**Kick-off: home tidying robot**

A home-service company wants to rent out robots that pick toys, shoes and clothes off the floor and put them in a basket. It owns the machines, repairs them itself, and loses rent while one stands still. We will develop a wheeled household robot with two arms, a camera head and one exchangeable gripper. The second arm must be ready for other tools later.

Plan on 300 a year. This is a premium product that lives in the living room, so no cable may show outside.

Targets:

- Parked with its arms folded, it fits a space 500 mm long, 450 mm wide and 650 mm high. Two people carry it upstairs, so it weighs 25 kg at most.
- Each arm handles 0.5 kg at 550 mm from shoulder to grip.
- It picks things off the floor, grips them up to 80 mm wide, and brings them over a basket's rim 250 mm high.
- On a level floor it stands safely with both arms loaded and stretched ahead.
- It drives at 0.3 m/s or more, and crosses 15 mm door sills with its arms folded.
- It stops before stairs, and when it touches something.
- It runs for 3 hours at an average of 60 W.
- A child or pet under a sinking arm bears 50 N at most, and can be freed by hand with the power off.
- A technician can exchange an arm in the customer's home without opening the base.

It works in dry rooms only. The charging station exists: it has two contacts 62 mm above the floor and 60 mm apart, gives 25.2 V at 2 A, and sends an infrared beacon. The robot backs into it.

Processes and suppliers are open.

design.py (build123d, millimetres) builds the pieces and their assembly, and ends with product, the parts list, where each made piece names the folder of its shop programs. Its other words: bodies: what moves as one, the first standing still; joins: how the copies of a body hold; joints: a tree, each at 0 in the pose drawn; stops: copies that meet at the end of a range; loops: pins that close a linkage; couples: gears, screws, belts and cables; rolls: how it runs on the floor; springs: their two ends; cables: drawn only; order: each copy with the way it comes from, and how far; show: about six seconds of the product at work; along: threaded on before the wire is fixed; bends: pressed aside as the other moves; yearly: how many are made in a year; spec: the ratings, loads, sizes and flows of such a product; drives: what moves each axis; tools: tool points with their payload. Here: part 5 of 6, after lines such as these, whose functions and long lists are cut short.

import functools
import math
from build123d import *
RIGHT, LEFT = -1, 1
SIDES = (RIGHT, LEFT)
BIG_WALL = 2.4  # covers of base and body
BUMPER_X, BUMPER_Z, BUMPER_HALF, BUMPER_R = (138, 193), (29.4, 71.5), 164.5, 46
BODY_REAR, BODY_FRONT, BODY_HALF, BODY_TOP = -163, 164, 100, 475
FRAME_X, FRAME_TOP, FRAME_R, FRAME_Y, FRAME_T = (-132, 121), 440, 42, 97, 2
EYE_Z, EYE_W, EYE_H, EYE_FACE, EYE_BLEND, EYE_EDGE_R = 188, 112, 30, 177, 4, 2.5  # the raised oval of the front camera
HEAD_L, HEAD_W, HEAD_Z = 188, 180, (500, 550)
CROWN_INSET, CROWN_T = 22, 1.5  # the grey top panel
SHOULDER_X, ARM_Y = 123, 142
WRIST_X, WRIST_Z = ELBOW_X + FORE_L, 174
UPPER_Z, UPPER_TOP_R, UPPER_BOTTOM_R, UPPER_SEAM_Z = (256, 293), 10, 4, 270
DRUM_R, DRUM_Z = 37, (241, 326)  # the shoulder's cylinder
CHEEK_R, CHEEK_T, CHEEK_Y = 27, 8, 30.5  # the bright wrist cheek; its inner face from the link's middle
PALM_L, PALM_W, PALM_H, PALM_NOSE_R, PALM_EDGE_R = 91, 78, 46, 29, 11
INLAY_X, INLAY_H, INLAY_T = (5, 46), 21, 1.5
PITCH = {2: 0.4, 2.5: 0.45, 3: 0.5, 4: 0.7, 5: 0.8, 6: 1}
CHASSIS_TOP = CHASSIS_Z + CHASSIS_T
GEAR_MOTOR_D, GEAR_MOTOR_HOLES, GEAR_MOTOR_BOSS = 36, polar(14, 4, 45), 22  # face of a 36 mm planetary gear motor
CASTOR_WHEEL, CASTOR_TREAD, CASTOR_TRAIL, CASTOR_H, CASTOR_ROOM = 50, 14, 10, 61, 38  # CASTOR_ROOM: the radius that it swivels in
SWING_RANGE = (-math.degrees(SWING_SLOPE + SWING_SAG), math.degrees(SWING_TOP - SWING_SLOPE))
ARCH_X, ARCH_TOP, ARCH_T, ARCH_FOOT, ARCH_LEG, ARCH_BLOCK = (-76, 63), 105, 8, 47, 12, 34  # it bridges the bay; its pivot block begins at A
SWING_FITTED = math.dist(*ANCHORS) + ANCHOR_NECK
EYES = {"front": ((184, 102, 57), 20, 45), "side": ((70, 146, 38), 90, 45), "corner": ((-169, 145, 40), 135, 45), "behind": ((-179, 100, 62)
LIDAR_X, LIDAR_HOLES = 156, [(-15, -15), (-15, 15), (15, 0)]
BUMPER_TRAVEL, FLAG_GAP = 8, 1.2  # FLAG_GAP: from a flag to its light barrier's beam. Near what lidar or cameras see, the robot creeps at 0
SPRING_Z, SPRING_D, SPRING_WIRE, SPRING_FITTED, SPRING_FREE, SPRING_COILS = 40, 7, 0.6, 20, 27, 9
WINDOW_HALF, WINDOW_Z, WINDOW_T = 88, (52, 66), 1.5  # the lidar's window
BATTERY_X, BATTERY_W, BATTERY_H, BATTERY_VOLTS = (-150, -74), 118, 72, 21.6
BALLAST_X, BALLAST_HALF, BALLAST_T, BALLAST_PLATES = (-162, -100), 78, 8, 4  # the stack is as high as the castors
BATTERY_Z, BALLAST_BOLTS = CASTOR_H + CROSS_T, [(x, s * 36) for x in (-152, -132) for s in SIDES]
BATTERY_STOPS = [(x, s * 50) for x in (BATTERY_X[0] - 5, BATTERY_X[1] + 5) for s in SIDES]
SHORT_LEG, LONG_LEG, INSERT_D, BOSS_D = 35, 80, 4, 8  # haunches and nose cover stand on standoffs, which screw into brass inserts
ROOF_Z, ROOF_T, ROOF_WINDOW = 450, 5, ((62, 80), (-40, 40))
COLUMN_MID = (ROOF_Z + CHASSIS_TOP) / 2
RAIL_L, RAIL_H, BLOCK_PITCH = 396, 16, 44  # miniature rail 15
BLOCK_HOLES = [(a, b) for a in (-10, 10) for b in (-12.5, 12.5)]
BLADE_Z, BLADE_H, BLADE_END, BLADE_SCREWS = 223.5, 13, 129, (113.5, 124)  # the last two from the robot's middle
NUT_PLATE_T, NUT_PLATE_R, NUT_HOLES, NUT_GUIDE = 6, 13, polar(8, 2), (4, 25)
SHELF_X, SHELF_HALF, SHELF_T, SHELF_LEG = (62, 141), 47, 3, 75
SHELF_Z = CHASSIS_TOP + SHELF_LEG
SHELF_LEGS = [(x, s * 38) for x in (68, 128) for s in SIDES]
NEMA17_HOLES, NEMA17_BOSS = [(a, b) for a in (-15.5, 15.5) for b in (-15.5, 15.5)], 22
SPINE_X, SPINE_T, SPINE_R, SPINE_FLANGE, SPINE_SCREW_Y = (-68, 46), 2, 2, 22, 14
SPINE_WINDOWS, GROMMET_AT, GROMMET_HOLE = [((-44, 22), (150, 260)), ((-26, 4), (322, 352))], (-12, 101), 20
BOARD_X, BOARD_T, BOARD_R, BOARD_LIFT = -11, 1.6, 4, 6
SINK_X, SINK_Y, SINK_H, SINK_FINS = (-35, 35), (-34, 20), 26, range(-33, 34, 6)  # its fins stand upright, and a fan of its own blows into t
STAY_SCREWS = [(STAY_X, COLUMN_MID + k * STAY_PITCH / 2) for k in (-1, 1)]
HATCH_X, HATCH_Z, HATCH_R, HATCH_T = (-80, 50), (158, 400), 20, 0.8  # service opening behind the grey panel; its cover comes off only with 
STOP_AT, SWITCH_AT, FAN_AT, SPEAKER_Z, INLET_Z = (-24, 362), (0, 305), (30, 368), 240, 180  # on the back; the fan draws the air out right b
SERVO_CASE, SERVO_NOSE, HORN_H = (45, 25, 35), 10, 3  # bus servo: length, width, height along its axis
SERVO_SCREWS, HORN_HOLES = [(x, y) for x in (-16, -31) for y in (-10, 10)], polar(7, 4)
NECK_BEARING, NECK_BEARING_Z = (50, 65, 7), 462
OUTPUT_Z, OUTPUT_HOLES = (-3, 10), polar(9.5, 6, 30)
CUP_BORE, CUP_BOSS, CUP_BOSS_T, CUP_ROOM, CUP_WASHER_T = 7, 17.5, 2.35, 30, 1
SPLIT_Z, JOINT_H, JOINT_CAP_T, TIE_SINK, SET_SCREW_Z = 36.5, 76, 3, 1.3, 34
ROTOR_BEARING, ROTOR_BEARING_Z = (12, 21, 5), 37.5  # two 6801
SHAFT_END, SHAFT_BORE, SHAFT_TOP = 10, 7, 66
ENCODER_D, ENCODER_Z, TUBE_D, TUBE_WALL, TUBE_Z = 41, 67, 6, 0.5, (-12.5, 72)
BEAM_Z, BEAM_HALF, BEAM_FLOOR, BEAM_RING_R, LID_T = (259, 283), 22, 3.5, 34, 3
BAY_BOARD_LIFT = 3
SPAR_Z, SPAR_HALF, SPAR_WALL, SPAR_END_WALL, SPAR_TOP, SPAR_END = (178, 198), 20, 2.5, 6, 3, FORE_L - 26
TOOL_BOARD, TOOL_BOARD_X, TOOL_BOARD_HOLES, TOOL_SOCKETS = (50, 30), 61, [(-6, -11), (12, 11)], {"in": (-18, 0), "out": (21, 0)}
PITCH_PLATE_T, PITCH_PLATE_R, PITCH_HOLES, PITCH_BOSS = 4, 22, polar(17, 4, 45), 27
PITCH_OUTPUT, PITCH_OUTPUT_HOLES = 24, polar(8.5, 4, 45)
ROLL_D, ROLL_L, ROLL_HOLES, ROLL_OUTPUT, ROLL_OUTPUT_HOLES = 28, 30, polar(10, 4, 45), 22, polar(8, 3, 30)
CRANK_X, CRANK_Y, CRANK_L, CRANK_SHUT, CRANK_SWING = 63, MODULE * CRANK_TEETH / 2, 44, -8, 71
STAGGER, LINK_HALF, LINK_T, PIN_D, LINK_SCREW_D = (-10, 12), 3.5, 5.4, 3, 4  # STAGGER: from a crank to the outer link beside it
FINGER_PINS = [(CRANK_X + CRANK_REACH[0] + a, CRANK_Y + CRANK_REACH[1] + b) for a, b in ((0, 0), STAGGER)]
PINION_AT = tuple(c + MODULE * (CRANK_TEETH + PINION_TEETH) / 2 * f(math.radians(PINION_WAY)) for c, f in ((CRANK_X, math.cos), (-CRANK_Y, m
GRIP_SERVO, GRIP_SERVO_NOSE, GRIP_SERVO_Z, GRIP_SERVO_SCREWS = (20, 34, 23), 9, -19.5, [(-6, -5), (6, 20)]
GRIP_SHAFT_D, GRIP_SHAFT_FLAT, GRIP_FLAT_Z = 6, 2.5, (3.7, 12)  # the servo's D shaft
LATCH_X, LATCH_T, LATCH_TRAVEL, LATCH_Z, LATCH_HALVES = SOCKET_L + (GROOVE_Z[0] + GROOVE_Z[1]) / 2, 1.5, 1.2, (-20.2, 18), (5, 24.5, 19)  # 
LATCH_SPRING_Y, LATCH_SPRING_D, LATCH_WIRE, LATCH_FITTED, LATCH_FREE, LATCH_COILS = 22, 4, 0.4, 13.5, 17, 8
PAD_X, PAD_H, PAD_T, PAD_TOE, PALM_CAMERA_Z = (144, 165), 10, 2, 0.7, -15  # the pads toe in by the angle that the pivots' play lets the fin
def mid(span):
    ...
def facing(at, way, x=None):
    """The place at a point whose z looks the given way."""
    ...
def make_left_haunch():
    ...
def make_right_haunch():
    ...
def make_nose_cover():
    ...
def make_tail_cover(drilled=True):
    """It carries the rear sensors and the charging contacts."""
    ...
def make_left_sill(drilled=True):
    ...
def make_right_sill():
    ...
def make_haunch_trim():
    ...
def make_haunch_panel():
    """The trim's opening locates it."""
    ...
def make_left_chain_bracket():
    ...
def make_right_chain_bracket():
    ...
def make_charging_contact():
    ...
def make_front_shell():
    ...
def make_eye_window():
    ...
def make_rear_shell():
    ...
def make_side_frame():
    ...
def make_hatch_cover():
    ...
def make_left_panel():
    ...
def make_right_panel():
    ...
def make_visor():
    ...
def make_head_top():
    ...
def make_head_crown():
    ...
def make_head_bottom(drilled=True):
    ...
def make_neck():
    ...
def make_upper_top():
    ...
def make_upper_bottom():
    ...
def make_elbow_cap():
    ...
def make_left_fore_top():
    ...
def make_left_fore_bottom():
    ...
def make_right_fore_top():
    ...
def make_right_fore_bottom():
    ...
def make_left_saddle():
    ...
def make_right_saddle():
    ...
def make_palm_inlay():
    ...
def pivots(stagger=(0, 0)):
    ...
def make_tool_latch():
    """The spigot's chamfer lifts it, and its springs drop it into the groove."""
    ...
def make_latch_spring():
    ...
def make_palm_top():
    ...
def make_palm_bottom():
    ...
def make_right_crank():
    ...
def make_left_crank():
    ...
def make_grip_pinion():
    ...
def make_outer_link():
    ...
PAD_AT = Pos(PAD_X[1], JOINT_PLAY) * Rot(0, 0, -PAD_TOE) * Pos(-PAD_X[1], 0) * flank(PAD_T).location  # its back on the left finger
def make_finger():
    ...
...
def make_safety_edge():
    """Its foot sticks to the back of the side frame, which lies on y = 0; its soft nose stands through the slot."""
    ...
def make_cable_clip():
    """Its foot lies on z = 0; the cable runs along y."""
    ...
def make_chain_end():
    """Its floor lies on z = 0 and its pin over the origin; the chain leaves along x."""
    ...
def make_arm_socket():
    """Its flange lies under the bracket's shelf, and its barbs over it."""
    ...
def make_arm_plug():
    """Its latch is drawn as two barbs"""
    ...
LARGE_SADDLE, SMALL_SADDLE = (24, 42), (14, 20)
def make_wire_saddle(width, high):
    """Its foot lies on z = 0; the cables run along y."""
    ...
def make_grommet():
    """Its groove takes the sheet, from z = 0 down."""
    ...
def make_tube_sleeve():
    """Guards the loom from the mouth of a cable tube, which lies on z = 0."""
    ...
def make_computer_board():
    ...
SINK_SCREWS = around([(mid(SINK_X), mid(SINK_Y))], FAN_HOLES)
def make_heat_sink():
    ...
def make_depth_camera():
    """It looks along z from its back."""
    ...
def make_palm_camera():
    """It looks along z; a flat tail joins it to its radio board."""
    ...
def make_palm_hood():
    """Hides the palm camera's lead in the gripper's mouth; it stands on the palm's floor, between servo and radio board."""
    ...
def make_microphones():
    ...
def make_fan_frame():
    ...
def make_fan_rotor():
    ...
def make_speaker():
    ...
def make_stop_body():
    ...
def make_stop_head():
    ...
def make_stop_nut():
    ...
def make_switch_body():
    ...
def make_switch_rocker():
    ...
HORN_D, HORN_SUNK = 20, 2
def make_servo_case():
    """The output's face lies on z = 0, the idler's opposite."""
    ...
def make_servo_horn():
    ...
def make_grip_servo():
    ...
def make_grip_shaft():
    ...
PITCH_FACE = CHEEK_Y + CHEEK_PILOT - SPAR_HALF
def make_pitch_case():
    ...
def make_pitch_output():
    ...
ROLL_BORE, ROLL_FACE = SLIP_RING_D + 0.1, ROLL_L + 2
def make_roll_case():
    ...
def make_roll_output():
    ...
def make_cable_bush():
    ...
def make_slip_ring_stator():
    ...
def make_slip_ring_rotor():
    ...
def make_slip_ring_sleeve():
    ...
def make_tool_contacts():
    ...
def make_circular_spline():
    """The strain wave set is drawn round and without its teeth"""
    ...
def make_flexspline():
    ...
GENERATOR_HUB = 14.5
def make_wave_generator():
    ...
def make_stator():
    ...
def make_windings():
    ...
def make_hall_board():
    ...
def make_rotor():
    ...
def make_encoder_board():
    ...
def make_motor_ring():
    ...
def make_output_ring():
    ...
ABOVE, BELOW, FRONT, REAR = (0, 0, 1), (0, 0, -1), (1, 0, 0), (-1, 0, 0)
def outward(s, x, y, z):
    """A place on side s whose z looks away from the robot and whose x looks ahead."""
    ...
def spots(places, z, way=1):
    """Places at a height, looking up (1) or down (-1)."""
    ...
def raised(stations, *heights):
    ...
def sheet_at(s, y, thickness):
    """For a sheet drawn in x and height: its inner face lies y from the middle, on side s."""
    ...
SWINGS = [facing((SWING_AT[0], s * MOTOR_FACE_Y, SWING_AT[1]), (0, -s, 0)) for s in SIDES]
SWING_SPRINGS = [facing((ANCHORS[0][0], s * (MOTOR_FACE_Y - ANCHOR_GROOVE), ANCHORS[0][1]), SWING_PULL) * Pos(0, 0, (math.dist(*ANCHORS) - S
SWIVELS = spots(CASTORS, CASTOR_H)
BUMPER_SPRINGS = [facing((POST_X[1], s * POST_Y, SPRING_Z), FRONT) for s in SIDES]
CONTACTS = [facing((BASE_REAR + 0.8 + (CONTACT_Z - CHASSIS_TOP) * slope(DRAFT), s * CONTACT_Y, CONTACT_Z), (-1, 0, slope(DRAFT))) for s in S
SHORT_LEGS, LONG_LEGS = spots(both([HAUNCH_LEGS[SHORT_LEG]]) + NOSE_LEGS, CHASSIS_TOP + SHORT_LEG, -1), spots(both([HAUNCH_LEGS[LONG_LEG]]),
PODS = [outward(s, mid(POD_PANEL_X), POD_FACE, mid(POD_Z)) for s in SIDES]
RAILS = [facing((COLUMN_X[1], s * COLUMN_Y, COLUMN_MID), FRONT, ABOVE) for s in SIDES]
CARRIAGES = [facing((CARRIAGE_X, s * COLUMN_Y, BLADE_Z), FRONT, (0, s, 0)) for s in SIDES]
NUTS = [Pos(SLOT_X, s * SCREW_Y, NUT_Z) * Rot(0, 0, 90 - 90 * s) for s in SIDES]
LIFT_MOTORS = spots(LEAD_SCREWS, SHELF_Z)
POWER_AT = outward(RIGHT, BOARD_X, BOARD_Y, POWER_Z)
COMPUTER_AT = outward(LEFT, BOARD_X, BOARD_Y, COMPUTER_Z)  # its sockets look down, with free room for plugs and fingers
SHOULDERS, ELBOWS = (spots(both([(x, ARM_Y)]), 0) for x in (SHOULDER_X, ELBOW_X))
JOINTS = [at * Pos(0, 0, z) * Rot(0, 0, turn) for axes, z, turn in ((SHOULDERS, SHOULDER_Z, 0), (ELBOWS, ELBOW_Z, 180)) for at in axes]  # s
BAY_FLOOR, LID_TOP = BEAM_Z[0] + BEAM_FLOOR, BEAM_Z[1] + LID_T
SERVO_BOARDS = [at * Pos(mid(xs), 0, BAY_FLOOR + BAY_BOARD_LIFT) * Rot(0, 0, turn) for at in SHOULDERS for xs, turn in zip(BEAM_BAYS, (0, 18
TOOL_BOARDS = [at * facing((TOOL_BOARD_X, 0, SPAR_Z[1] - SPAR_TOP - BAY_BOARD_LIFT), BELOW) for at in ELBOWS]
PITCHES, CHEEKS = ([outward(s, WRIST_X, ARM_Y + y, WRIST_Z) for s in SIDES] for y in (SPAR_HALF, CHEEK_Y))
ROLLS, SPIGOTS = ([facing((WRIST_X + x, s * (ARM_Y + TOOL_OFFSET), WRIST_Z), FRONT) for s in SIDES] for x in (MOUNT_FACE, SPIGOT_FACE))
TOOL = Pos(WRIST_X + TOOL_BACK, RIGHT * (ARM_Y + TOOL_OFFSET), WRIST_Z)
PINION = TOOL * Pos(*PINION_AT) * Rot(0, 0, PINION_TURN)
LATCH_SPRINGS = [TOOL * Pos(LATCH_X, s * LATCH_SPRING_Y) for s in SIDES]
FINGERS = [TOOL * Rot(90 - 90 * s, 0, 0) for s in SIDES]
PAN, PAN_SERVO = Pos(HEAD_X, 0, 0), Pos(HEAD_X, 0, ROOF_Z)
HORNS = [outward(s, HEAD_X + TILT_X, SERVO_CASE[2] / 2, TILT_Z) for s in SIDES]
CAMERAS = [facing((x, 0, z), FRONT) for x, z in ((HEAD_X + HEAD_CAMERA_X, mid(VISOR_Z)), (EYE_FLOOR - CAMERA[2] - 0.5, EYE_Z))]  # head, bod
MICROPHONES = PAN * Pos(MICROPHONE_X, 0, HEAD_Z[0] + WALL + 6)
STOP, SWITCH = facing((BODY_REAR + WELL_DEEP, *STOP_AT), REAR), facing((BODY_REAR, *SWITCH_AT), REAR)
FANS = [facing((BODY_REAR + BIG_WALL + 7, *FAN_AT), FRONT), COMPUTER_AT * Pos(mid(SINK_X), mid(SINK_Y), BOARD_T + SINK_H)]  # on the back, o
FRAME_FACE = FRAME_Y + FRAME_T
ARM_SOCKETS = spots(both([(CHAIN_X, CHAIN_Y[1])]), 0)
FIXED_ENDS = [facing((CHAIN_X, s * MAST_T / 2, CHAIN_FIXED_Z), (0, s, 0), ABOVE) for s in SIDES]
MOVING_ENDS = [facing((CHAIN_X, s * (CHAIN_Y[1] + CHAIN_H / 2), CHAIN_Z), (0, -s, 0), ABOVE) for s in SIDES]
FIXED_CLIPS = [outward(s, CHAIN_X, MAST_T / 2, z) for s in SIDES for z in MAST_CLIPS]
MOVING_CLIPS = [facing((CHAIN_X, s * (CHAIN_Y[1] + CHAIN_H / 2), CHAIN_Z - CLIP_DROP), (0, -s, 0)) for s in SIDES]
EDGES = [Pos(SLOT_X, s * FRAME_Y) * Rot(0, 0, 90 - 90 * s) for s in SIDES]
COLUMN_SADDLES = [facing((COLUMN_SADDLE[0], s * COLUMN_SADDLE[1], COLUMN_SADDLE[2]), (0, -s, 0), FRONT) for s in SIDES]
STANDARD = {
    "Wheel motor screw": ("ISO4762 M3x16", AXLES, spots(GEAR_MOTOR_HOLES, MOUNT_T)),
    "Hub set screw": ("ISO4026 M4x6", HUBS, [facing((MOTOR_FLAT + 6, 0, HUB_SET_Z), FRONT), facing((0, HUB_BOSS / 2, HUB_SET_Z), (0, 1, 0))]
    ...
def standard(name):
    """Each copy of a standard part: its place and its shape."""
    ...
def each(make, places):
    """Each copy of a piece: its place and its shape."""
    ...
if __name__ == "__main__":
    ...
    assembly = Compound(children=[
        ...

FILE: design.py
        *[at * piece for at, piece in each(make_ballast, [Pos(0, 0, CHASSIS_TOP + n * BALLAST_T) for n in range(BALLAST_PLATES)])],  # Ballast
        Pos(0, 0, CASTOR_H) * make_castor_beam(),  # Castor beam-1
        Pos(mid(BATTERY_X), 0, BATTERY_Z) * make_battery(),  # Battery-1
        Pos(mid(BATTERY_X), 0, BATTERY_Z + BATTERY_H) * make_battery_pad(),  # Battery pad-1
        Pos(mid(BATTERY_X), 0, BATTERY_Z) * make_battery_strap(),  # Battery strap-1
        Pos() * make_right_sill(),  # Right sill-1
        Pos() * make_left_sill(),  # Left sill-1
        Pos() * make_right_haunch(),  # Right haunch-1
        Pos() * make_left_haunch(),  # Left haunch-1
        Pos() * make_nose_cover(),  # Nose cover-1
        Pos() * make_tail_cover(),  # Tail cover-1
        *[at * piece for at, piece in each(lambda: make_standoff(SHORT_LEG), SHORT_LEGS)],  # Short standoff
        *[at * piece for at, piece in each(lambda: make_standoff(LONG_LEG), LONG_LEGS)],  # Long standoff
        *[at * piece for at, piece in each(make_charging_contact, CONTACTS)],  # Charging contact
        *[at * piece for at, piece in each(make_haunch_trim, PODS)],  # Haunch trim
        *[at * piece for at, piece in each(make_haunch_panel, PODS)],  # Haunch panel
        *[at * piece for at, piece in each(make_shelf_leg, spots(SHELF_LEGS, CHASSIS_TOP))],  # Shelf leg
        Pos(0, 0, SHELF_Z) * make_motor_shelf(),  # Motor shelf-1
        *[at * piece for at, piece in each(make_lift_motor, LIFT_MOTORS)],  # Lift motor
        *[at * piece for at, piece in each(make_lead_screw, LIFT_MOTORS)],  # Lead screw
        *[at * piece for at, piece in each(make_lead_nut, NUTS)],  # Lead nut
        *[at * piece for at, piece in each(make_nut_plate, NUTS)],  # Nut plate
        *[at * piece for at, piece in each(lambda: make_shoulder_screw("Nut guide"), [nut * at for nut in NUTS for at in spots(NUT_HOLES, 0, -1)])],  # Nut guide
        *[at * piece for at, piece in each(make_column, RAILS)],  # Column
        *[at * piece for at, piece in each(make_rail, RAILS)],  # Rail
        *[at * piece for at, piece in each(make_rail_block, [at * Pos(BLADE_Z - COLUMN_MID + k * BLOCK_PITCH / 2, 0, 0) for at in RAILS for k in (-1, 1)])],  # Rail block
        *[at * piece for at, piece in each(make_carriage, CARRIAGES)],  # Carriage
        *[at * piece for at, piece in each(lambda: make_standoff(STAY_L), [outward(s, x, FRAME_Y - STAY_L, z) for s in SIDES for x, z in STAY_SCREWS])],  # Stay
        Pos() * make_chain_mast(),  # Chain mast-1
        Pos() * make_right_chain_bracket(),  # Right chain bracket-1
        Pos() * make_left_chain_bracket(),  # Left chain bracket-1
        *[at * piece for at, piece in each(make_chain_end, FIXED_ENDS)],  # Chain fixed end
        *[at * piece for at, piece in each(make_chain_end, MOVING_ENDS)],  # Chain moving end
        *[at * piece for at, piece in each(make_cable_clip, MOVING_CLIPS + FIXED_CLIPS)],  # Cable clip
        *[at * piece for at, piece in each(make_arm_socket, ARM_SOCKETS)],  # Arm socket
        *[at * piece for at, piece in each(make_arm_plug, ARM_SOCKETS)],  # Arm plug
        *[at * piece for at, piece in each(lambda: make_wire_saddle(*LARGE_SADDLE), COLUMN_SADDLES)],  # Column saddle
        *[at * piece for at, piece in each(lambda: make_buffer(*LARGE_BUFFER), spots(BUFFERS, CHASSIS_TOP))],  # Large buffer
        *[at * piece for at, piece in each(lambda: make_buffer(*SMALL_BUFFER), spots(BUFFERS, ROOF_Z, -1) + spots(both([ARCH_BUFFER]), ARCH_CROWN, -1) + spots(BATTERY_STOPS, BATTERY_Z))],  # Small buffer
        Pos(0, 0, ROOF_Z) * make_roof_plate(),  # Roof plate-1
        *[at * piece for at, piece in each(make_top_bearing_housing, spots(LEAD_SCREWS, ROOF_Z + ROOF_T))],  # Screw bearing outer
        *[at * piece for at, piece in each(make_top_bearing_ball, spots(LEAD_SCREWS, ROOF_Z + ROOF_T))],  # Screw bearing inner
        Pos() * make_spine(),  # Spine-1
        outward(LEFT, GROMMET_AT[0], SPINE_T / 2, GROMMET_AT[1]) * make_grommet(),  # Grommet-1
        POWER_AT * make_power_board(),  # Power board-1
        *[at * piece for at, piece in each(make_servo_board, SERVO_BOARDS)],  # Servo board
        COMPUTER_AT * make_computer_board(),  # Computer board-1
        COMPUTER_AT * make_heat_sink(),  # Computer heat sink-1
        Pos() * make_front_shell(),  # Front shell-1
        Pos() * make_rear_shell(),  # Rear shell-1
        *[at * piece for at, piece in each(make_depth_camera, CAMERAS)],  # Depth camera
        facing((EYE_FACE - WINDOW_T, 0, EYE_Z), FRONT) * make_eye_window(),  # Eye window-1
        STOP * make_stop_body(),  # Stop button body-1
        STOP * make_stop_head(),  # Stop button head-1
        STOP * make_stop_nut(),  # Stop button nut-1
        SWITCH * make_switch_body(),  # Main switch body-1
        SWITCH * make_switch_rocker(),  # Main switch rocker-1
        *[at * piece for at, piece in each(make_fan_frame, FANS)],  # Fan frame
        *[at * piece for at, piece in each(make_fan_rotor, FANS)],  # Fan rotor
        facing((BODY_REAR + BIG_WALL, 0, SPEAKER_Z), REAR) * make_speaker(),  # Loudspeaker-1
        *[at * piece for at, piece in each(make_side_frame, [sheet_at(s, FRAME_Y, FRAME_T) for s in SIDES])],  # Side frame
        *[at * piece for at, piece in each(make_slot_brush, [sheet_at(s, FRAME_Y - 1.5, 1.5) for s in SIDES])],  # Slot brush
        *[at * piece for at, piece in each(make_safety_edge, EDGES)],  # Safety edge
        *[at * piece for at, piece in each(make_hatch_cover, [sheet_at(s, FRAME_FACE, HATCH_T) for s in SIDES])],  # Hatch cover
        Pos() * make_right_panel(),  # Right panel-1
        Pos() * make_left_panel(),  # Left panel-1
        *[at * piece for at, piece in each(make_roller_outer, JOINTS)],  # Roller bearing outer
        *[at * piece for at, piece in each(make_roller_inner, JOINTS)],  # Roller bearing inner
        *[at * piece for at, piece in each(make_output_hub, JOINTS)],  # Output hub
        *[at * piece for at, piece in each(make_cable_tube, JOINTS)],  # Cable tube
        *[at * piece for at, piece in each(make_tube_sleeve, [at * facing((0, 0, z), way) for at in JOINTS for z, way in zip(TUBE_Z, (BELOW, ABOVE))])],  # Tube sleeve
        *[at * piece for at, piece in each(make_gear_housing, JOINTS)],  # Gear housing
        *[at * piece for at, piece in each(make_flexspline, JOINTS)],  # Flexspline
        *[at * piece for at, piece in each(make_cup_washer, raised(JOINTS, OUTPUT_Z[1] + CUP_BOSS_T))],  # Cup washer
        *[at * piece for at, piece in each(make_circular_spline, JOINTS)],  # Circular spline
        *[at * piece for at, piece in each(make_wave_generator, JOINTS)],  # Wave generator
        *[at * piece for at, piece in each(make_motor_housing, JOINTS)],  # Motor housing
        *[at * piece for at, piece in each(lambda: make_outer_ring("6801"), raised(JOINTS, ROTOR_BEARING_Z, ROTOR_BEARING_Z + ROTOR_BEARING[2]))],  # Rotor bearing outer
        *[at * piece for at, piece in each(lambda: make_inner_ring("6801"), raised(JOINTS, ROTOR_BEARING_Z, ROTOR_BEARING_Z + ROTOR_BEARING[2]))],  # Rotor bearing inner
        *[at * piece for at, piece in each(make_rotor_shaft, JOINTS)],  # Rotor shaft
        *[at * piece for at, piece in each(make_rotor, JOINTS)],  # Rotor
        *[at * piece for at, piece in each(make_stator, JOINTS)],  # Stator
        *[at * piece for at, piece in each(make_windings, JOINTS)],  # Windings
        *[at * piece for at, piece in each(make_hall_board, JOINTS)],  # Hall board
        *[at * piece for at, piece in each(make_encoder_board, JOINTS)],  # Encoder board
        *[at * piece for at, piece in each(make_motor_ring, JOINTS)],  # Motor encoder ring
        *[at * piece for at, piece in each(make_output_ring, JOINTS)],  # Output encoder ring
        *[at * piece for at, piece in each(make_shoulder_flange, JOINTS[:2])],  # Shoulder flange
        *[at * piece for at, piece in each(make_elbow_ring, JOINTS[2:])],  # Elbow ring
        SHOULDERS[0] * make_right_bracket(),  # Right bracket-1
        SHOULDERS[1] * make_left_bracket(),  # Left bracket-1
        SHOULDERS[0] * make_right_saddle(),  # Right saddle-1
        SHOULDERS[1] * make_left_saddle(),  # Left saddle-1
        *[at * piece for at, piece in each(make_upper_beam, SHOULDERS)],  # Upper beam
        *[at * piece for at, piece in each(make_spacer, [station * at for station in SHOULDERS for at in spots(bay_screws(), BAY_FLOOR)])],  # Board spacer
        *[at * piece for at, piece in each(make_upper_lid, raised(SHOULDERS, BEAM_Z[1]))],  # Upper lid
        *[at * piece for at, piece in each(make_upper_top, SHOULDERS)],  # Upper top cover
        *[at * piece for at, piece in each(make_upper_bottom, SHOULDERS)],  # Upper bottom cover
        *[at * piece for at, piece in each(make_shoulder_cap, raised(SHOULDERS, DRUM_Z[1]))],  # Shoulder cap
        *[at * piece for at, piece in each(make_elbow_cap, raised(ELBOWS, UPPER_Z[1]))],  # Elbow cap
        *[at * piece for at, piece in each(make_fore_spar, ELBOWS)],  # Forearm spar
        *[at * piece for at, piece in each(make_spacer, [station * at for station in TOOL_BOARDS for at in spots(TOOL_BOARD_HOLES, -BAY_BOARD_LIFT)])],  # Board spacer
        *[at * piece for at, piece in each(make_tool_board, TOOL_BOARDS)],  # Tool board
        ELBOWS[0] * make_right_fore_top(),  # Right forearm top-1
        ELBOWS[1] * make_left_fore_top(),  # Left forearm top-1
        ELBOWS[0] * make_right_fore_bottom(),  # Right forearm bottom-1
        ELBOWS[1] * make_left_fore_bottom(),  # Left forearm bottom-1
        *[at * piece for at, piece in each(make_pitch_plate, [Pos(WRIST_X, 0, WRIST_Z) * sheet_at(s, ARM_Y + SPAR_HALF, PITCH_PLATE_T) for s in SIDES])],  # Pitch plate
        *[at * piece for at, piece in each(make_pitch_case, PITCHES)],  # Pitch actuator case
        *[at * piece for at, piece in each(make_pitch_output, PITCHES)],  # Pitch actuator output
        *[at * piece for at, piece in each(make_wrist_cheek, CHEEKS)],  # Wrist cheek
        *[at * piece for at, piece in each(make_wrist_cap, raised(CHEEKS, CHEEK_T))],  # Wrist cap
        *[at * piece for at, piece in each(make_roll_mount, CHEEKS)],  # Roll mount
        *[at * piece for at, piece in each(make_cable_bush, ROLLS)],  # Cable bush
        *[at * piece for at, piece in each(make_roll_case, ROLLS)],  # Roll actuator case
        *[at * piece for at, piece in each(make_roll_output, ROLLS)],  # Roll actuator output
        *[at * piece for at, piece in each(make_slip_ring_stator, ROLLS)],  # Slip ring stator
        *[at * piece for at, piece in each(make_slip_ring_rotor, ROLLS)],  # Slip ring rotor
        *[at * piece for at, piece in each(make_slip_ring_sleeve, ROLLS)],  # Slip ring sleeve
        *[at * piece for at, piece in each(make_tool_spigot, SPIGOTS)],  # Tool spigot
        *[at * piece for at, piece in each(make_tool_contacts, SPIGOTS)],  # Spigot contacts
        SPIGOTS[0] * Rot(0, 180, 0) * make_tool_contacts(),  # Palm contacts-1
        TOOL * make_palm_bottom(),  # Palm bottom-1
        TOOL * make_palm_top(),  # Palm top-1

        TOOL * facing((LATCH_X - LATCH_T / 2, 0, 0), FRONT) * make_tool_latch(),  # Tool latch-1
        *[at * piece for at, piece in each(make_latch_spring, LATCH_SPRINGS)],  # Latch spring
        *[at * piece for at, piece in each(make_palm_inlay, [TOOL * outward(s, 0, PALM_W / 2 - INLAY_T, 0) for s in SIDES])],  # Palm inlay
        TOOL * facing((PALM_L - 15, 0, PALM_CAMERA_Z), FRONT) * make_palm_camera(),  # Palm camera-1
        TOOL * make_palm_hood(),  # Palm hood-1
        TOOL * Pos(*PINION_AT, GRIP_SERVO_Z) * make_grip_servo(),  # Grip servo case-1
        PINION * make_grip_shaft(),  # Grip servo shaft-1
        PINION * make_grip_pinion(),  # Grip pinion-1
        TOOL * Pos(*pivots()[0]) * make_right_crank(),  # Right crank-1
        TOOL * Pos(*pivots()[1]) * make_left_crank(),  # Left crank-1
        *[at * piece for at, piece in each(make_outer_link, [at * Pos(*pivots(STAGGER)[1]) * Rot(0, 0, CRANK_SHUT) for at in FINGERS])],  # Outer link
        *[at * piece for at, piece in each(lambda: make_shoulder_screw("Link screw"), [TOOL * at for at in spots(pivots(STAGGER), -LINK_T / 2 - 0.3)])],  # Link screw
        *[at * piece for at, piece in each(make_finger, FINGERS)],  # Finger
        *[at * piece for at, piece in each(make_finger_pin, [finger * at for finger in FINGERS for at in spots(FINGER_PINS, -10)])],  # Finger pin
        *[at * piece for at, piece in each(make_finger_pad, [at * PAD_AT for at in FINGERS])],  # Finger pad
        *[at * piece for at, piece in each(make_servo_case, [PAN_SERVO, HORNS[0]])],  # Head servo case
        *[at * piece for at, piece in each(make_servo_horn, [PAN_SERVO, *HORNS])],  # Head servo horn
        PAN * make_neck_seat(),  # Neck seat-1
        PAN * Pos(0, 0, NECK_BEARING_Z) * make_neck_outer(),  # Neck bearing outer-1
        PAN * Pos(0, 0, NECK_BEARING_Z) * make_neck_inner(),  # Neck bearing inner-1
        PAN * make_neck_hub(),  # Neck hub-1
        PAN * make_neck(),  # Neck-1
        PAN * make_head_bottom(),  # Head bottom-1
        MICROPHONES * make_microphones(),  # Microphone array-1
        PAN * make_head_top(),  # Head top-1
        PAN * Pos(0, 0, HEAD_Z[1] - CROWN_T) * make_head_crown(),  # Head crown-1
        PAN * make_visor(),  # Visor-1
        *[at * piece for at, piece in standard("Wheel motor screw")],  # Wheel motor screw
        *[at * piece for at, piece in standard("Hub set screw")],  # Hub set screw
        *[at * piece for at, piece in standard("Rim screw")],  # Rim screw
        *[at * piece for at, piece in standard("Arch screw")],  # Arch screw
        *[at * piece for at, piece in standard("Castor screw")],  # Castor screw
        *[at * piece for at, piece in standard("Bridge screw")],  # Bridge screw
        *[at * piece for at, piece in standard("Rear castor screw")],  # Rear castor screw
        *[at * piece for at, piece in standard("Skid screw")],  # Skid screw
        *[at * piece for at, piece in standard("Sensor screw")],  # Sensor screw
        *[at * piece for at, piece in standard("Lidar screw")],  # Lidar screw
        *[at * piece for at, piece in standard("Post screw")],  # Post screw
        *[at * piece for at, piece in standard("Barrier screw")],  # Barrier screw
        *[at * piece for at, piece in standard("Ballast screw")],  # Ballast screw
        *[at * piece for at, piece in standard("Strap screw")],  # Strap screw
        *[at * piece for at, piece in standard("Nose insert")],  # Nose insert
        *[at * piece for at, piece in standard("Nose screw")],  # Nose screw
        *[at * piece for at, piece in standard("Haunch insert")],  # Haunch insert
        *[at * piece for at, piece in standard("Haunch screw")],  # Haunch screw
        *[at * piece for at, piece in standard("Cover screw")],  # Cover screw
        *[at * piece for at, piece in standard("Leg screw")],  # Leg screw
        *[at * piece for at, piece in standard("Shelf screw")],  # Shelf screw
        *[at * piece for at, piece in standard("Lift motor screw")],  # Lift motor screw
        *[at * piece for at, piece in standard("Home sensor screw")],  # Home sensor screw
        *[at * piece for at, piece in standard("Top bearing screw")],  # Top bearing screw
        *[at * piece for at, piece in standard("Column dowel")],  # Column dowel
        *[at * piece for at, piece in standard("Column screw")],  # Column screw
        *[at * piece for at, piece in standard("Roof screw")],  # Roof screw
        *[at * piece for at, piece in standard("Rail screw")],  # Rail screw
        *[at * piece for at, piece in standard("Carriage screw")],  # Carriage screw
        *[at * piece for at, piece in standard("Blade screw")],  # Blade screw
        *[at * piece for at, piece in standard("Mast screw")],  # Mast screw
        *[at * piece for at, piece in standard("Fixed end screw")],  # Fixed end screw
        *[at * piece for at, piece in standard("Moving end screw")],  # Moving end screw
        *[at * piece for at, piece in standard("Clip screw")],  # Clip screw
        *[at * piece for at, piece in standard("Chain bracket screw")],  # Chain bracket screw
        *[at * piece for at, piece in standard("Nut plate screw")],  # Nut plate screw
        *[at * piece for at, piece in standard("Spine foot screw")],  # Spine foot screw
        *[at * piece for at, piece in standard("Spine top screw")],  # Spine top screw
        *[at * piece for at, piece in standard("Spine nut")],  # Spine nut
        *[at * piece for at, piece in standard("Board standoff")],  # Board standoff
        *[at * piece for at, piece in standard("Board screw")],  # Board screw
        *[at * piece for at, piece in standard("Rear shell insert")],  # Rear shell insert
        *[at * piece for at, piece in standard("Front shell insert")],  # Front shell insert
        *[at * piece for at, piece in standard("Frame screw")],  # Frame screw
        *[at * piece for at, piece in standard("Stay screw")],  # Stay screw
        *[at * piece for at, piece in standard("Panel magnet")],  # Panel magnet
        *[at * piece for at, piece in standard("Fan screw")],  # Fan screw
        *[at * piece for at, piece in standard("Sink screw")],  # Sink screw
        *[at * piece for at, piece in standard("Camera screw")],  # Camera screw
        *[at * piece for at, piece in standard("Cup screw")],  # Cup screw
        *[at * piece for at, piece in standard("Spline screw")],  # Spline screw
        *[at * piece for at, piece in standard("Generator set screw")],  # Generator set screw
        *[at * piece for at, piece in standard("Tie screw")],  # Tie screw
        *[at * piece for at, piece in standard("Bracket screw")],  # Bracket screw
        *[at * piece for at, piece in standard("Saddle screw")],  # Saddle screw
        *[at * piece for at, piece in standard("Flange screw")],  # Flange screw
        *[at * piece for at, piece in standard("Cradle screw")],  # Cradle screw
        *[at * piece for at, piece in standard("Bay screw")],  # Bay screw
        *[at * piece for at, piece in standard("Lid screw")],  # Lid screw
        *[at * piece for at, piece in standard("Underside screw")],  # Underside screw
        *[at * piece for at, piece in standard("Deck screw")],  # Deck screw
        *[at * piece for at, piece in standard("Shoulder cap magnet")],  # Shoulder cap magnet
        *[at * piece for at, piece in standard("Knuckle screw")],  # Knuckle screw
        *[at * piece for at, piece in standard("Elbow cap magnet")],  # Elbow cap magnet
        *[at * piece for at, piece in standard("Spar screw")],  # Spar screw
        *[at * piece for at, piece in standard("Tool board screw")],  # Tool board screw
        *[at * piece for at, piece in standard("Forearm screw")],  # Forearm screw
        *[at * piece for at, piece in standard("Pitch plate screw")],  # Pitch plate screw
        *[at * piece for at, piece in standard("Pitch case screw")],  # Pitch case screw
        *[at * piece for at, piece in standard("Cheek screw")],  # Cheek screw
        *[at * piece for at, piece in standard("Wrist cap magnet")],  # Wrist cap magnet
        *[at * piece for at, piece in standard("Roll mount screw")],  # Roll mount screw
        *[at * piece for at, piece in standard("Roll case screw")],  # Roll case screw
        *[at * piece for at, piece in standard("Spigot screw")],  # Spigot screw
        *[at * piece for at, piece in standard("Key pin")],  # Key pin
        *[at * piece for at, piece in standard("Tool magnet")],  # Tool magnet
        *[at * piece for at, piece in standard("Grip servo screw")],  # Grip servo screw
        *[at * piece for at, piece in standard("Pinion washer")],  # Pinion washer
        *[at * piece for at, piece in standard("Pinion screw")],  # Pinion screw
        *[at * piece for at, piece in standard("Crank pin")],  # Crank pin
        *[at * piece for at, piece in standard("Link insert")],  # Link insert
        *[at * piece for at, piece in standard("Palm screw")],  # Palm screw
        *[at * piece for at, piece in standard("Pan servo screw")],  # Pan servo screw
        *[at * piece for at, piece in standard("Neck seat screw")],  # Neck seat screw
        *[at * piece for at, piece in standard("Horn screw")],  # Horn screw
        *[at * piece for at, piece in standard("Neck screw")],  # Neck screw
        *[at * piece for at, piece in standard("Tilt servo screw")],  # Tilt servo screw
        *[at * piece for at, piece in standard("Fork screw")],  # Fork screw
        *[at * piece for at, piece in standard("Microphone screw")],  # Microphone screw
        *[at * piece for at, piece in standard("Head screw")],  # Head screw
        *[at * piece for at, piece in standard("Crown magnet")],  # Crown magnet
    ])


# ---------------------------------------------------------------- the pieces
WHITE, GREY, BLACK, BRIGHT, TINTED = "#f0f0ed paint", "#9b9da2 paint", "#1b1b1d paint", "#c4c6c8 aluminium", "#121418 plastic"
ALLOY, SHEET = "aluminium 6061-T6", "aluminium 5052-H32"
MADE = {  # material and finish: pieces
    ("ABS", WHITE): ["Right haunch", "Left haunch", "Nose cover", "Tail cover", "Right sill", "Left sill", "Front shell", "Rear shell", "Upper top cover", "Upper bottom cover", "Head top", "Head bottom",
                     "Elbow cap", "Right forearm top", "Left forearm top", "Right forearm bottom", "Left forearm bottom"],
    ("ABS", GREY): ["Right panel", "Left panel", "Haunch panel"],
    ("ABS", "black plastic"): ["Wheel rim"],
    ("PA12", WHITE): ["Palm top", "Palm bottom", "Finger"],
    ("PA12", BLACK): ["Bumper", "Neck", "Right saddle", "Left saddle"],
    ("PA12", "black plastic"): ["Bumper post", "Right chain bracket", "Left chain bracket", "Right crank", "Left crank", "Outer link", "Palm hood"],
    ("mild steel S235", "zinc steel"): ["Chassis", "Ballast", "Castor beam", "Castor bridge"],
    ("spring steel", "steel"): ["Wheel spring"],
    ("acetal (POM)", "black plastic"): ["Skid"],
    ("brass C360", "brass"): ["Grip pinion"],
    (SHEET, "aluminium"): ["Spine", "Battery strap", "Hatch cover"],
    (SHEET, BRIGHT): ["Side frame", "Haunch trim", "Palm inlay"],
    (SHEET, "#c0c4cd paint"): ["Head crown"],
    (ALLOY, "aluminium"): ["Motor shelf", "Roof plate", "Nut plate", "Upper lid", "Pitch plate", "Wheel mount", "Column", "Upper beam", "Forearm spar", "Wheel hub", "Neck seat", "Neck hub",
                           "Gear housing", "Motor housing", "Output hub", "Shoulder flange", "Elbow ring", "Right bracket", "Left bracket", "Right wheel arch", "Left wheel arch", "Chain mast"],
    (ALLOY, "black aluminium"): ["Carriage"],
    (ALLOY, BRIGHT): ["Shoulder cap", "Wrist cheek", "Wrist cap", "Roll mount"],
    ("stainless steel 303", "stainless steel"): ["Rotor shaft"],
    ("stainless steel 304", "stainless steel"): ["Cup washer", "Bumper spring", "Cable tube", "Tool latch", "Latch spring"],
    ("stainless steel 430", "stainless steel"): ["Tool spigot"],
    ("brass C260", "nickel"): ["Charging contact"],
    ("acrylic", TINTED): ["Visor", "Eye window", "Lidar window"],
    ("rubber NBR", "grey rubber"): ["Finger pad"],
    ("FR4", "green"): ["Power board", "Servo board", "Tool board"],
}


def threads(m, places, *zs, male=False):
    """Threads along z, between each two heights."""
    return [{"male": male, "d": m, "pitch": PITCH[m], "from": [*at, a], "to": [*at, b]} for at in places for a, b in zip(zs[::2], zs[1::2])]


def unit(name, parts):
    """The pieces of something bought: material, finish, grams and threads of each."""
    return {piece: {"bought": name, "material": material, "finish": finish, "grams": grams, **dict(zip(["threads"], rest))} for piece, (material, finish, grams, *rest) in parts.items()}


def standoff(piece, length, metal, grams):
    ends = threads(3, AXIS, 0, -STUD_L, male=True) + threads(3, AXIS, length, length - STUD_L)
    return unit(f"male-female hexagon standoff M3 x {length:g} + {STUD_L}, 5.5 across flats, {metal}", {piece: (metal, metal, grams, ends)})


AXIS = [(0, 0)]
SERVO_THREADS = threads(2, SERVO_SCREWS, 0, -6, -SERVO_CASE[2], 6 - SERVO_CASE[2])
STOP_THREAD = {"d": 16, "pitch": 1, "from": [0, 0, -9.5], "to": [0, 0, -0.5]}
CASTOR_PARTS = {"housing": ("zinc steel", "zinc steel", 30), "fork": ("zinc steel", "zinc steel", 27), "wheel": ("PA6 with a polyurethane tread", "black plastic", 28)}
BOUGHT = {
    **unit("planetary gear motor 36 x 110, 24 V 25 W, 51 to 1, 110 rpm, 1.5 N m, encoder with side lead", {
        "Wheel gearbox": ("steel and zinc", "steel", 182, threads(3, GEAR_MOTOR_HOLES, 0, -7)), "Wheel motor": ("zinc steel", "grey zinc steel", 227), "Wheel shaft": ("steel C45", "steel", 11)}),
    **unit("lugged solid rubber tyre 96 x 25, bore 76", {"Tyre": ("rubber", "black rubber", 70)}),
    **unit("low swivel castor with ball race, polyurethane wheel 50 x 14, plate 36 x 36, 61 high, 25 kg", {f"{end} castor {part}": stuff for end in ("Front", "Rear") for part, stuff in CASTOR_PARTS.items()}),
    **unit("shoulder screw 8 x 25, M6, ISO 7379, 12.9", {"Wheel pivot": ("alloy steel 12.9", "blackened steel", 17, threads(6, AXIS, 0, -11, male=True))}),
    **unit("flanged plain bush 8 x 10 x 10, flange 15, plastic", {"Pivot bush": ("filled PA6 with solid lubricant", "dark grey plastic", 0.55)}),
    **unit("grooved anchor post for extension springs, 7 x 11, stud M5 x 8", {"Spring anchor": ("stainless steel 303", "stainless steel", 4, threads(5, AXIS, 0, -ARCH_T, male=True))}),
    **unit("shoulder screw 4 x 25, M3, 12.9", {"Nut guide": ("alloy steel 12.9", "blackened steel", 3.5, threads(3, AXIS, 0, -6, male=True))}),
    **unit("time-of-flight range sensor module, 10 to 500 mm, 140 readings a second, pulse output, 3.3 V", {"Range sensor": ("ABS", "black plastic", 1)}),
    **unit("infrared receiver module, 38 kHz, 3.3 V", {"Dock receiver": ("ABS", "black plastic", 1)}),
    **unit("reflective infrared sensor module, 3.3 V", {"Infrared sensor": ("ABS", "black plastic", 1.5)}),
    **unit("slotted light barrier module, 8 mm gap, 3.3 V", {"Light barrier": ("ABS", "black plastic", 1.5)}),
    **unit("time-of-flight lidar 36 x 36 x 39, 5 V 1 W, UART", {"Lidar": ("PC", "black plastic", 45, threads(3, LIDAR_HOLES, 0, 6))}),
    **unit("shoulder screw 5 x 4 with a wide head of 14, M4 x 4", {"Bumper guide": ("alloy steel 12.9", "blackened steel", 4, threads(4, AXIS, 0, -4, male=True))}),
    **unit("shoulder screw 4 x 6, M3, 12.9", {"Link screw": ("alloy steel 12.9", "blackened steel", 1.7, threads(3, AXIS, 0, -7, male=True))}),
    **unit("lithium-ion battery pack 6S4P, 21.6 V 10 Ah, 40 A, with protection board and thermistor", {"Battery": ("cells in a PVC sleeve", "blue plastic", 1200)}),
    **unit("self-adhesive foam pad 50 x 102 x 6", {"Battery pad": ("foam", "black foam", 4)}),
    **unit("hexagon standoff M4 x 75, female-female, 7 across flats, brass", {"Shelf leg": ("brass", "brass", 25, threads(4, AXIS, 0, 10, SHELF_LEG, SHELF_LEG - 10))}),
    **standoff("Stay", STAY_L, "brass", 3.5), **standoff("Short standoff", SHORT_LEG, "aluminium", 2.5), **standoff("Long standoff", LONG_LEG, "aluminium", 5.7),
    **unit("round spacer M3 x 3, bore 3.2, outside 6, nylon", {"Board spacer": ("PA6", "white plastic", 0.1)}),
    **unit("lead screw servo motor 42 mm, brushless, 24 V 40 W, 0.2 N m, Tr8 x 8 with an end journal of 5, with spring brake and encoder", {
        "Lift motor": ("steel and aluminium", "black paint", 520, threads(3, NEMA17_HOLES, 0, -5.5)), "Lead screw": ("stainless steel 304", "steel", 115), "Lead nut": ("brass", "brass", 14)}),
    **unit("profile rail miniature 15, 396 long, with two carriages, 4.61 kN each", {
        "Rail": ("bearing steel", "ground steel", 420), "Rail block": ("bearing steel", "ground steel", 59, threads(3, BLOCK_HOLES, RAIL_H, RAIL_H - 4))}),
    **unit("rubber stop buffer 15 x 20, stud M4 cut to 4", {"Large buffer": ("rubber", "black rubber", 6, threads(4, AXIS, 0, -4, male=True))}),
    **unit("rubber stop buffer 10 x 8, stud M4 cut to 4", {"Small buffer": ("rubber", "black rubber", 2, threads(4, AXIS, 0, -4, male=True))}),
    **unit("screw-down nylon cable clamp for 3.5 mm, M3", {"Cable clip": ("PA6", "white plastic", 0.4)}),
    **unit("energy chain 16 x 12, bend radius 28, 19 links of 13, with its fixed end link", {"Chain fixed end": ("PA6-GF30", "black plastic", 22)}),
    **unit("moving end link for energy chain 16 x 12", {"Chain moving end": ("PA6-GF30", "black plastic", 3)}),
    **unit("miniature safety edge with a self-adhesive foot 20 x 6, trips at 5 N, 8k2 end resistor, with lead", {"Safety edge": ("TPE", "black rubber", 1)}),
    **unit("snap-in panel socket for crimped cores, 2 x 3 at 3 mm, 8.5 A", {"Arm socket": ("PA6", "black plastic", 1.6)}),
    **unit("latching plug for crimped cores, 2 x 3 at 3 mm, 8.5 A", {"Arm plug": ("PA6", "black plastic", 1.4)}),
    **unit("self-aligning plain flange bearing, bore 5, two slots 24 apart", {"Screw bearing outer": ("PA6-GF30", "black plastic", 2), "Screw bearing inner": ("acetal", "white plastic", 0.3)}),
    **unit("nylon cable bush 10 x 8 x 3", {"Cable bush": ("PA6", "black plastic", 0.1)}),
    **unit("capsule slip ring 6.5 x 14, 8 gold rings of 1 A, with leads", {"Slip ring stator": ("PC", "black plastic", 0.8), "Slip ring rotor": ("PC", "black plastic", 0.4)}),
    **unit("NBR rubber sleeve 6 x 4 x 16", {"Slip ring sleeve": ("rubber NBR", "black rubber", 0.3)}),
    **unit("nylon flanged bush 5 x 4.2 x 12", {"Tube sleeve": ("PA6", "white plastic", 0.1)}),
    **unit("self-adhesive wire saddle 14 x 20", {"Floor saddle": ("PA6", "white plastic", 0.7)}),
    **unit("self-adhesive wire saddle 24 x 42", {"Column saddle": ("PA6", "white plastic", 1.4)}),
    **unit("knurled pin 3 x 20, knurl 3.3 x 5 at one end, stainless", {"Finger pin": ("stainless steel 303", "stainless steel", 1.1)}),
    "Grommet": {"bought": "rubber grommet for a 20 mm hole, 20 x 15, 2 mm panel", "material": "rubber", "finish": "black rubber", "grams": 2, "flexible": True},
    "Slot brush": {"bought": "self-adhesive double strip brush 20 x 1.5", "material": "PA6", "finish": "black plastic", "grams": 6, "flexible": True},
    **unit("vision computer 100 x 80 with heat sink, inertial unit, amplifier and wireless, 12 V 15 W", {
        "Computer board": ("FR4", "green", 70), "Computer heat sink": ("aluminium", "black aluminium", 110, threads(3, SINK_SCREWS, BOARD_T + SINK_H, BOARD_T + SINK_H - 8))}),
    **unit("stereo depth camera 76 x 20 x 16, USB, 5 V 1.5 W", {"Depth camera": ("aluminium", "black paint", 45)}),
    **unit("wireless camera module 8 x 8, with its Wi-Fi board 21 x 15, 5 V 1.5 W", {"Palm camera": ("PC", "black plastic", 4)}),
    **unit("microphone array, 4 capsules, USB", {"Microphone array": ("FR4", "green", 4)}),
    **unit("emergency stop button for a 16 mm hole, 30 mm head, 2 NC, 5 A, solder tabs", {
        "Stop button body": ("PA6", "black plastic", 10, [{"male": True, **STOP_THREAD}]), "Stop button head": ("PA6", "red plastic", 6),
        "Stop button nut": ("PA6", "grey plastic", 1.5, [{"male": False, **STOP_THREAD, "from": [0, 0, -BIG_WALL - 4], "to": [0, 0, -BIG_WALL]}])}),
    **unit("snap-in rocker switch for a 20 mm hole, on-off, 16 A 24 V DC", {"Main switch body": ("PA6", "black plastic", 4), "Main switch rocker": ("PC", "black plastic", 1.6)}),
    **unit("ball bearing fan 40 x 10, 12 V 1 W, 11 m3/h", {"Fan frame": ("PBT-GF30", "black plastic", 10), "Fan rotor": ("PBT-GF30", "dark grey plastic", 7)}),
    **unit("flat loudspeaker 40 mm, 8 ohm, 1 W, with leads", {"Loudspeaker": ("zinc steel", "zinc steel", 11)}),
    **unit("slim crossed roller bearing 25 x 41 x 8, sealed, 3.8 kN, 63 N m", {"Roller bearing outer": ("bearing steel", "ground steel", 29), "Roller bearing inner": ("bearing steel", "ground steel", 21)}),
    **unit("sealed thin section ball bearing 6810, 50 x 65 x 7, 6.1 kN", {"Neck bearing outer": ("bearing steel", "ground steel", 27), "Neck bearing inner": ("bearing steel", "ground steel", 24)}),
    **unit("strain wave reducer, cup set 11 for a 10 mm hollow shaft, 100 to 1, 5 N m", {
        "Circular spline": ("cast iron", "grey steel", 25), "Flexspline": ("alloy steel", "bright steel", 10),
        "Wave generator": ("bearing steel", "bright steel", 15, [{"male": False, "d": 2, "pitch": PITCH[2], "from": [x * GENERATOR_HUB / 2, y * GENERATOR_HUB / 2, SET_SCREW_Z], "to": [x * SHAFT_END / 2, y * SHAFT_END / 2, SET_SCREW_Z]} for x, y in ((1, 0), (0, 1))])}),
    **unit("frameless brushless motor 40 x 8, bore 17, 24 V 50 W, 0.1 N m, with Hall board", {
        "Stator": ("laminated silicon steel", "steel", 29.5), "Windings": ("copper, potted", "copper", 30), "Hall board": ("FR4", "green", 1.5), "Rotor": ("steel ring with neodymium magnets", "nickel", 22.4)}),
    **unit("double magnetic ring encoder kit 41, absolute 17 bit, 5 V", {"Encoder board": ("FR4", "green", 5), "Motor encoder ring": ("ferrite", "dark grey steel", 3), "Output encoder ring": ("ferrite", "dark grey steel", 2)}),
    **unit("hollow-shaft servo actuator 40 x 36, 24 V 15 W, 2.4 N m, CAN, with encoder", {
        "Pitch actuator case": ("aluminium", "black aluminium", 125, threads(2.5, PITCH_HOLES, 0, -6)), "Pitch actuator output": ("steel", "steel", 35, threads(3, PITCH_OUTPUT_HOLES, PITCH_FACE, PITCH_FACE - 6.5))}),
    **unit("hollow-shaft servo actuator 28 x 30, 24 V 5 W, 0.6 N m, CAN, with encoder", {
        "Roll actuator case": ("aluminium", "black aluminium", 52, threads(2, ROLL_HOLES, 0, 6)), "Roll actuator output": ("steel", "steel", 16, threads(3, ROLL_OUTPUT_HOLES, ROLL_FACE, ROLL_FACE - 6.5))}),
    **unit("round connector 7 mm with a keyed flange, 7 spring pins, 2 A", {"Spigot contacts": ("PBT-GF30", "black plastic", 0.4)}),
    **unit("round connector 7 mm with a keyed flange, 7 gilded pads, 2 A, with flat flexible tails", {"Palm contacts": ("PBT-GF30", "black plastic", 0.4)}),
    **unit("bus servo 20 x 34 x 23, 5 V 5 W, 1 N m at stall, CAN, with encoder", {
        "Grip servo case": ("PA6-GF30", "black plastic", 22, threads(2, GRIP_SERVO_SCREWS, 0, 6)), "Grip servo shaft": ("steel", "steel", 3, threads(2.5, AXIS, GRIP_FLAT_Z[1], GRIP_FLAT_Z[1] - 6.5))}),
    **unit("bus servo 45 x 25 x 35, 12 V 8 W, 2.9 N m at stall, with encoder, horn and idler", {
        "Head servo case": ("PA6-GF30", "black plastic", 52, SERVO_THREADS), "Head servo horn": ("aluminium", "aluminium", 4, threads(3, HORN_HOLES, HORN_H, -HORN_SUNK))}),
    **{f"{use} bearing {race}": {"bought": f"BEARING {number}"} for use, number in (("Wheel", 608), ("Rotor", 6801)) for race in ("inner", "outer")},
    **{name: {"bought": size} for name, (size, _, _) in STANDARD.items()},
}
BOUGHT["Flexspline"]["flexible"] = True

# ---------------------------------------------------------------- what moves, and how it goes together
HANDS = ("right", "left")
PER_STATION = {"Pivot bush": 2, "Spring anchor": 2, "Nut guide": 2, "Frame screw": 4, "Rail block": 2, "Stay": 2, "Haunch insert": 2, "Rotor bearing inner": 2, "Rotor bearing outer": 2, "Servo board": 2,
               "Board spacer": 4, "Panel magnet": 4, "Saddle screw": 1, "Tube sleeve": 2, "Finger pin": 2, "Forearm screw": 2, "Pitch plate screw": 3}


def copies(k, *names):
    """The copies of these pieces at station k: a side, a joint or a castor."""
    counts = [PER_STATION.get(name) or (len(STANDARD[name][2]) if name in STANDARD else 1) for name in names]
    return [f"{name}-{k * n + i + 1}" for name, n in zip(names, counts) for i in range(n)]


def numbered(name, count, first=1):
    return [f"{name}-{first + i}" for i in range(count)]


def one(*names):
    return copies(0, *names)


def handed(k, *names):
    return [f"{HANDS[k].title()} {name}-1" for name in names]


def eye(name, k):
    """The number of a sensor's station, and the sensor."""
    n = 2 * list(EYES).index(name) + k
    return n, copies(k, "Dock receiver") if name == "dock" else copies(n, "Range sensor")


def point(place, *at):
    return [round(c, 3) for c in (place * Pos(*at)).position]


JOINT_CASE = ("Roller bearing outer", "Gear housing", "Circular spline", "Spline screw", "Motor housing", "Rotor bearing outer", "Stator", "Windings", "Hall board", "Encoder board", "Tie screw")
JOINT_OUTPUT = ("Roller bearing inner", "Output hub", "Cable tube", "Tube sleeve", "Flexspline", "Cup washer", "Cup screw", "Output encoder ring")
JOINT_ROTOR = ("Rotor shaft", "Rotor", "Rotor bearing inner", "Wave generator", "Generator set screw", "Motor encoder ring")
JOINT_NAMES = [f"{hand} {joint}" for joint in ("shoulder", "elbow") for hand in HANDS]
CASTOR_COPIES = {f"{hand} {end} castor": copies(k, *[f"{end.title()} castor {part}" for part in CASTOR_PARTS]) for end in ("front", "rear") for k, hand in enumerate(HANDS)}
SPAR_SPACERS = [numbered("Board spacer", 2, 2 * PER_STATION["Board spacer"] + 2 * k + 1) for k in (0, 1)]
BODIES = {"frame": one("Chassis"), "bumper": one("Bumper", "Lidar window") + numbered("Range sensor", 2) + numbered("Sensor screw", 2)}
JOINS, AXES, STOPS, COUPLES, DRIVES, LOOPS, SPRINGS = [], [], [], [], [], [], []


def axis(name, kind, on, moves, at, way, span=None, **more):
    AXES.append({"name": name, "type": kind, "on": on, "moves": moves, "at": list(at), "axis": list(way), **({"range": list(span)} if span else {}), **more})


def drive(joint, by, rated, peak, speed, **more):
    DRIVES.append({"joint": joint, "by": by, "rated": rated, "peak": peak, "speed": speed, **more})


def spring(k, name, first, second, at, length):
    SPRINGS.append({"copy": f"{name}-{k + 1}", "from": [first, point(at)], "to": [second, point(at, 0, 0, length)]})


def join(how, these, those):
    """Joins each of these to its own one of those, or all to a single one."""
    JOINS.extend([a, b, how] for a, b in zip(these, those * len(these)))


axis("bumper", "slide", "frame", "bumper", (BUMPER_X[1], 0, SPRING_Z), REAR, (0, BUMPER_TRAVEL))  # struck at a corner or a flank it also yaws or shifts in its slots
STOPS += [{"joint": "bumper", "at": at, "between": one("Bumper", "Bumper guide")} for at in (0, BUMPER_TRAVEL)]
SWING_NAMES = [f"{hand} wheel mount" for hand in HANDS]
for k, name in enumerate(SWING_NAMES):
    BODIES[name] = copies(k, "Wheel mount", "Wheel pivot", "Wheel gearbox", "Wheel motor", "Wheel motor screw", "Wheel bearing outer") + copies(k, "Spring anchor")[1:]
    axis(name, "hinge", "frame", name, point(SWINGS[k]), (0, 1, 0), SWING_RANGE)  # a wheel drops only while a pair of castors stands on a sill
    STOPS += [{"joint": name, "at": at, "between": pair} for at, pair in zip(SWING_RANGE, (copies(k, "Wheel mount") + one("Chassis"), copies(k, "Wheel gearbox") + copies(k + 2, "Small buffer")))]
    spring(k, "Wheel spring", "frame", name, SWING_SPRINGS[k], SWING_FITTED)
    spring(k, "Bumper spring", "frame", "bumper", BUMPER_SPRINGS[k], SPRING_FITTED)
    spring(k, "Latch spring", "tool latch", "right tool", LATCH_SPRINGS[k], LATCH_FITTED)
for k, (name, (_, fork, roller)) in enumerate(CASTOR_COPIES.items()):
    BODIES |= {name: [fork], f"{name} wheel": [roller]}
    axis(name, "hinge", "frame", name, point(SWIVELS[k]), ABOVE)
    axis(f"{name} wheel", "hinge", name, f"{name} wheel", point(SWIVELS[k], CASTOR_AXLE[0], 0, CASTOR_AXLE[1]), (0, 1, 0))
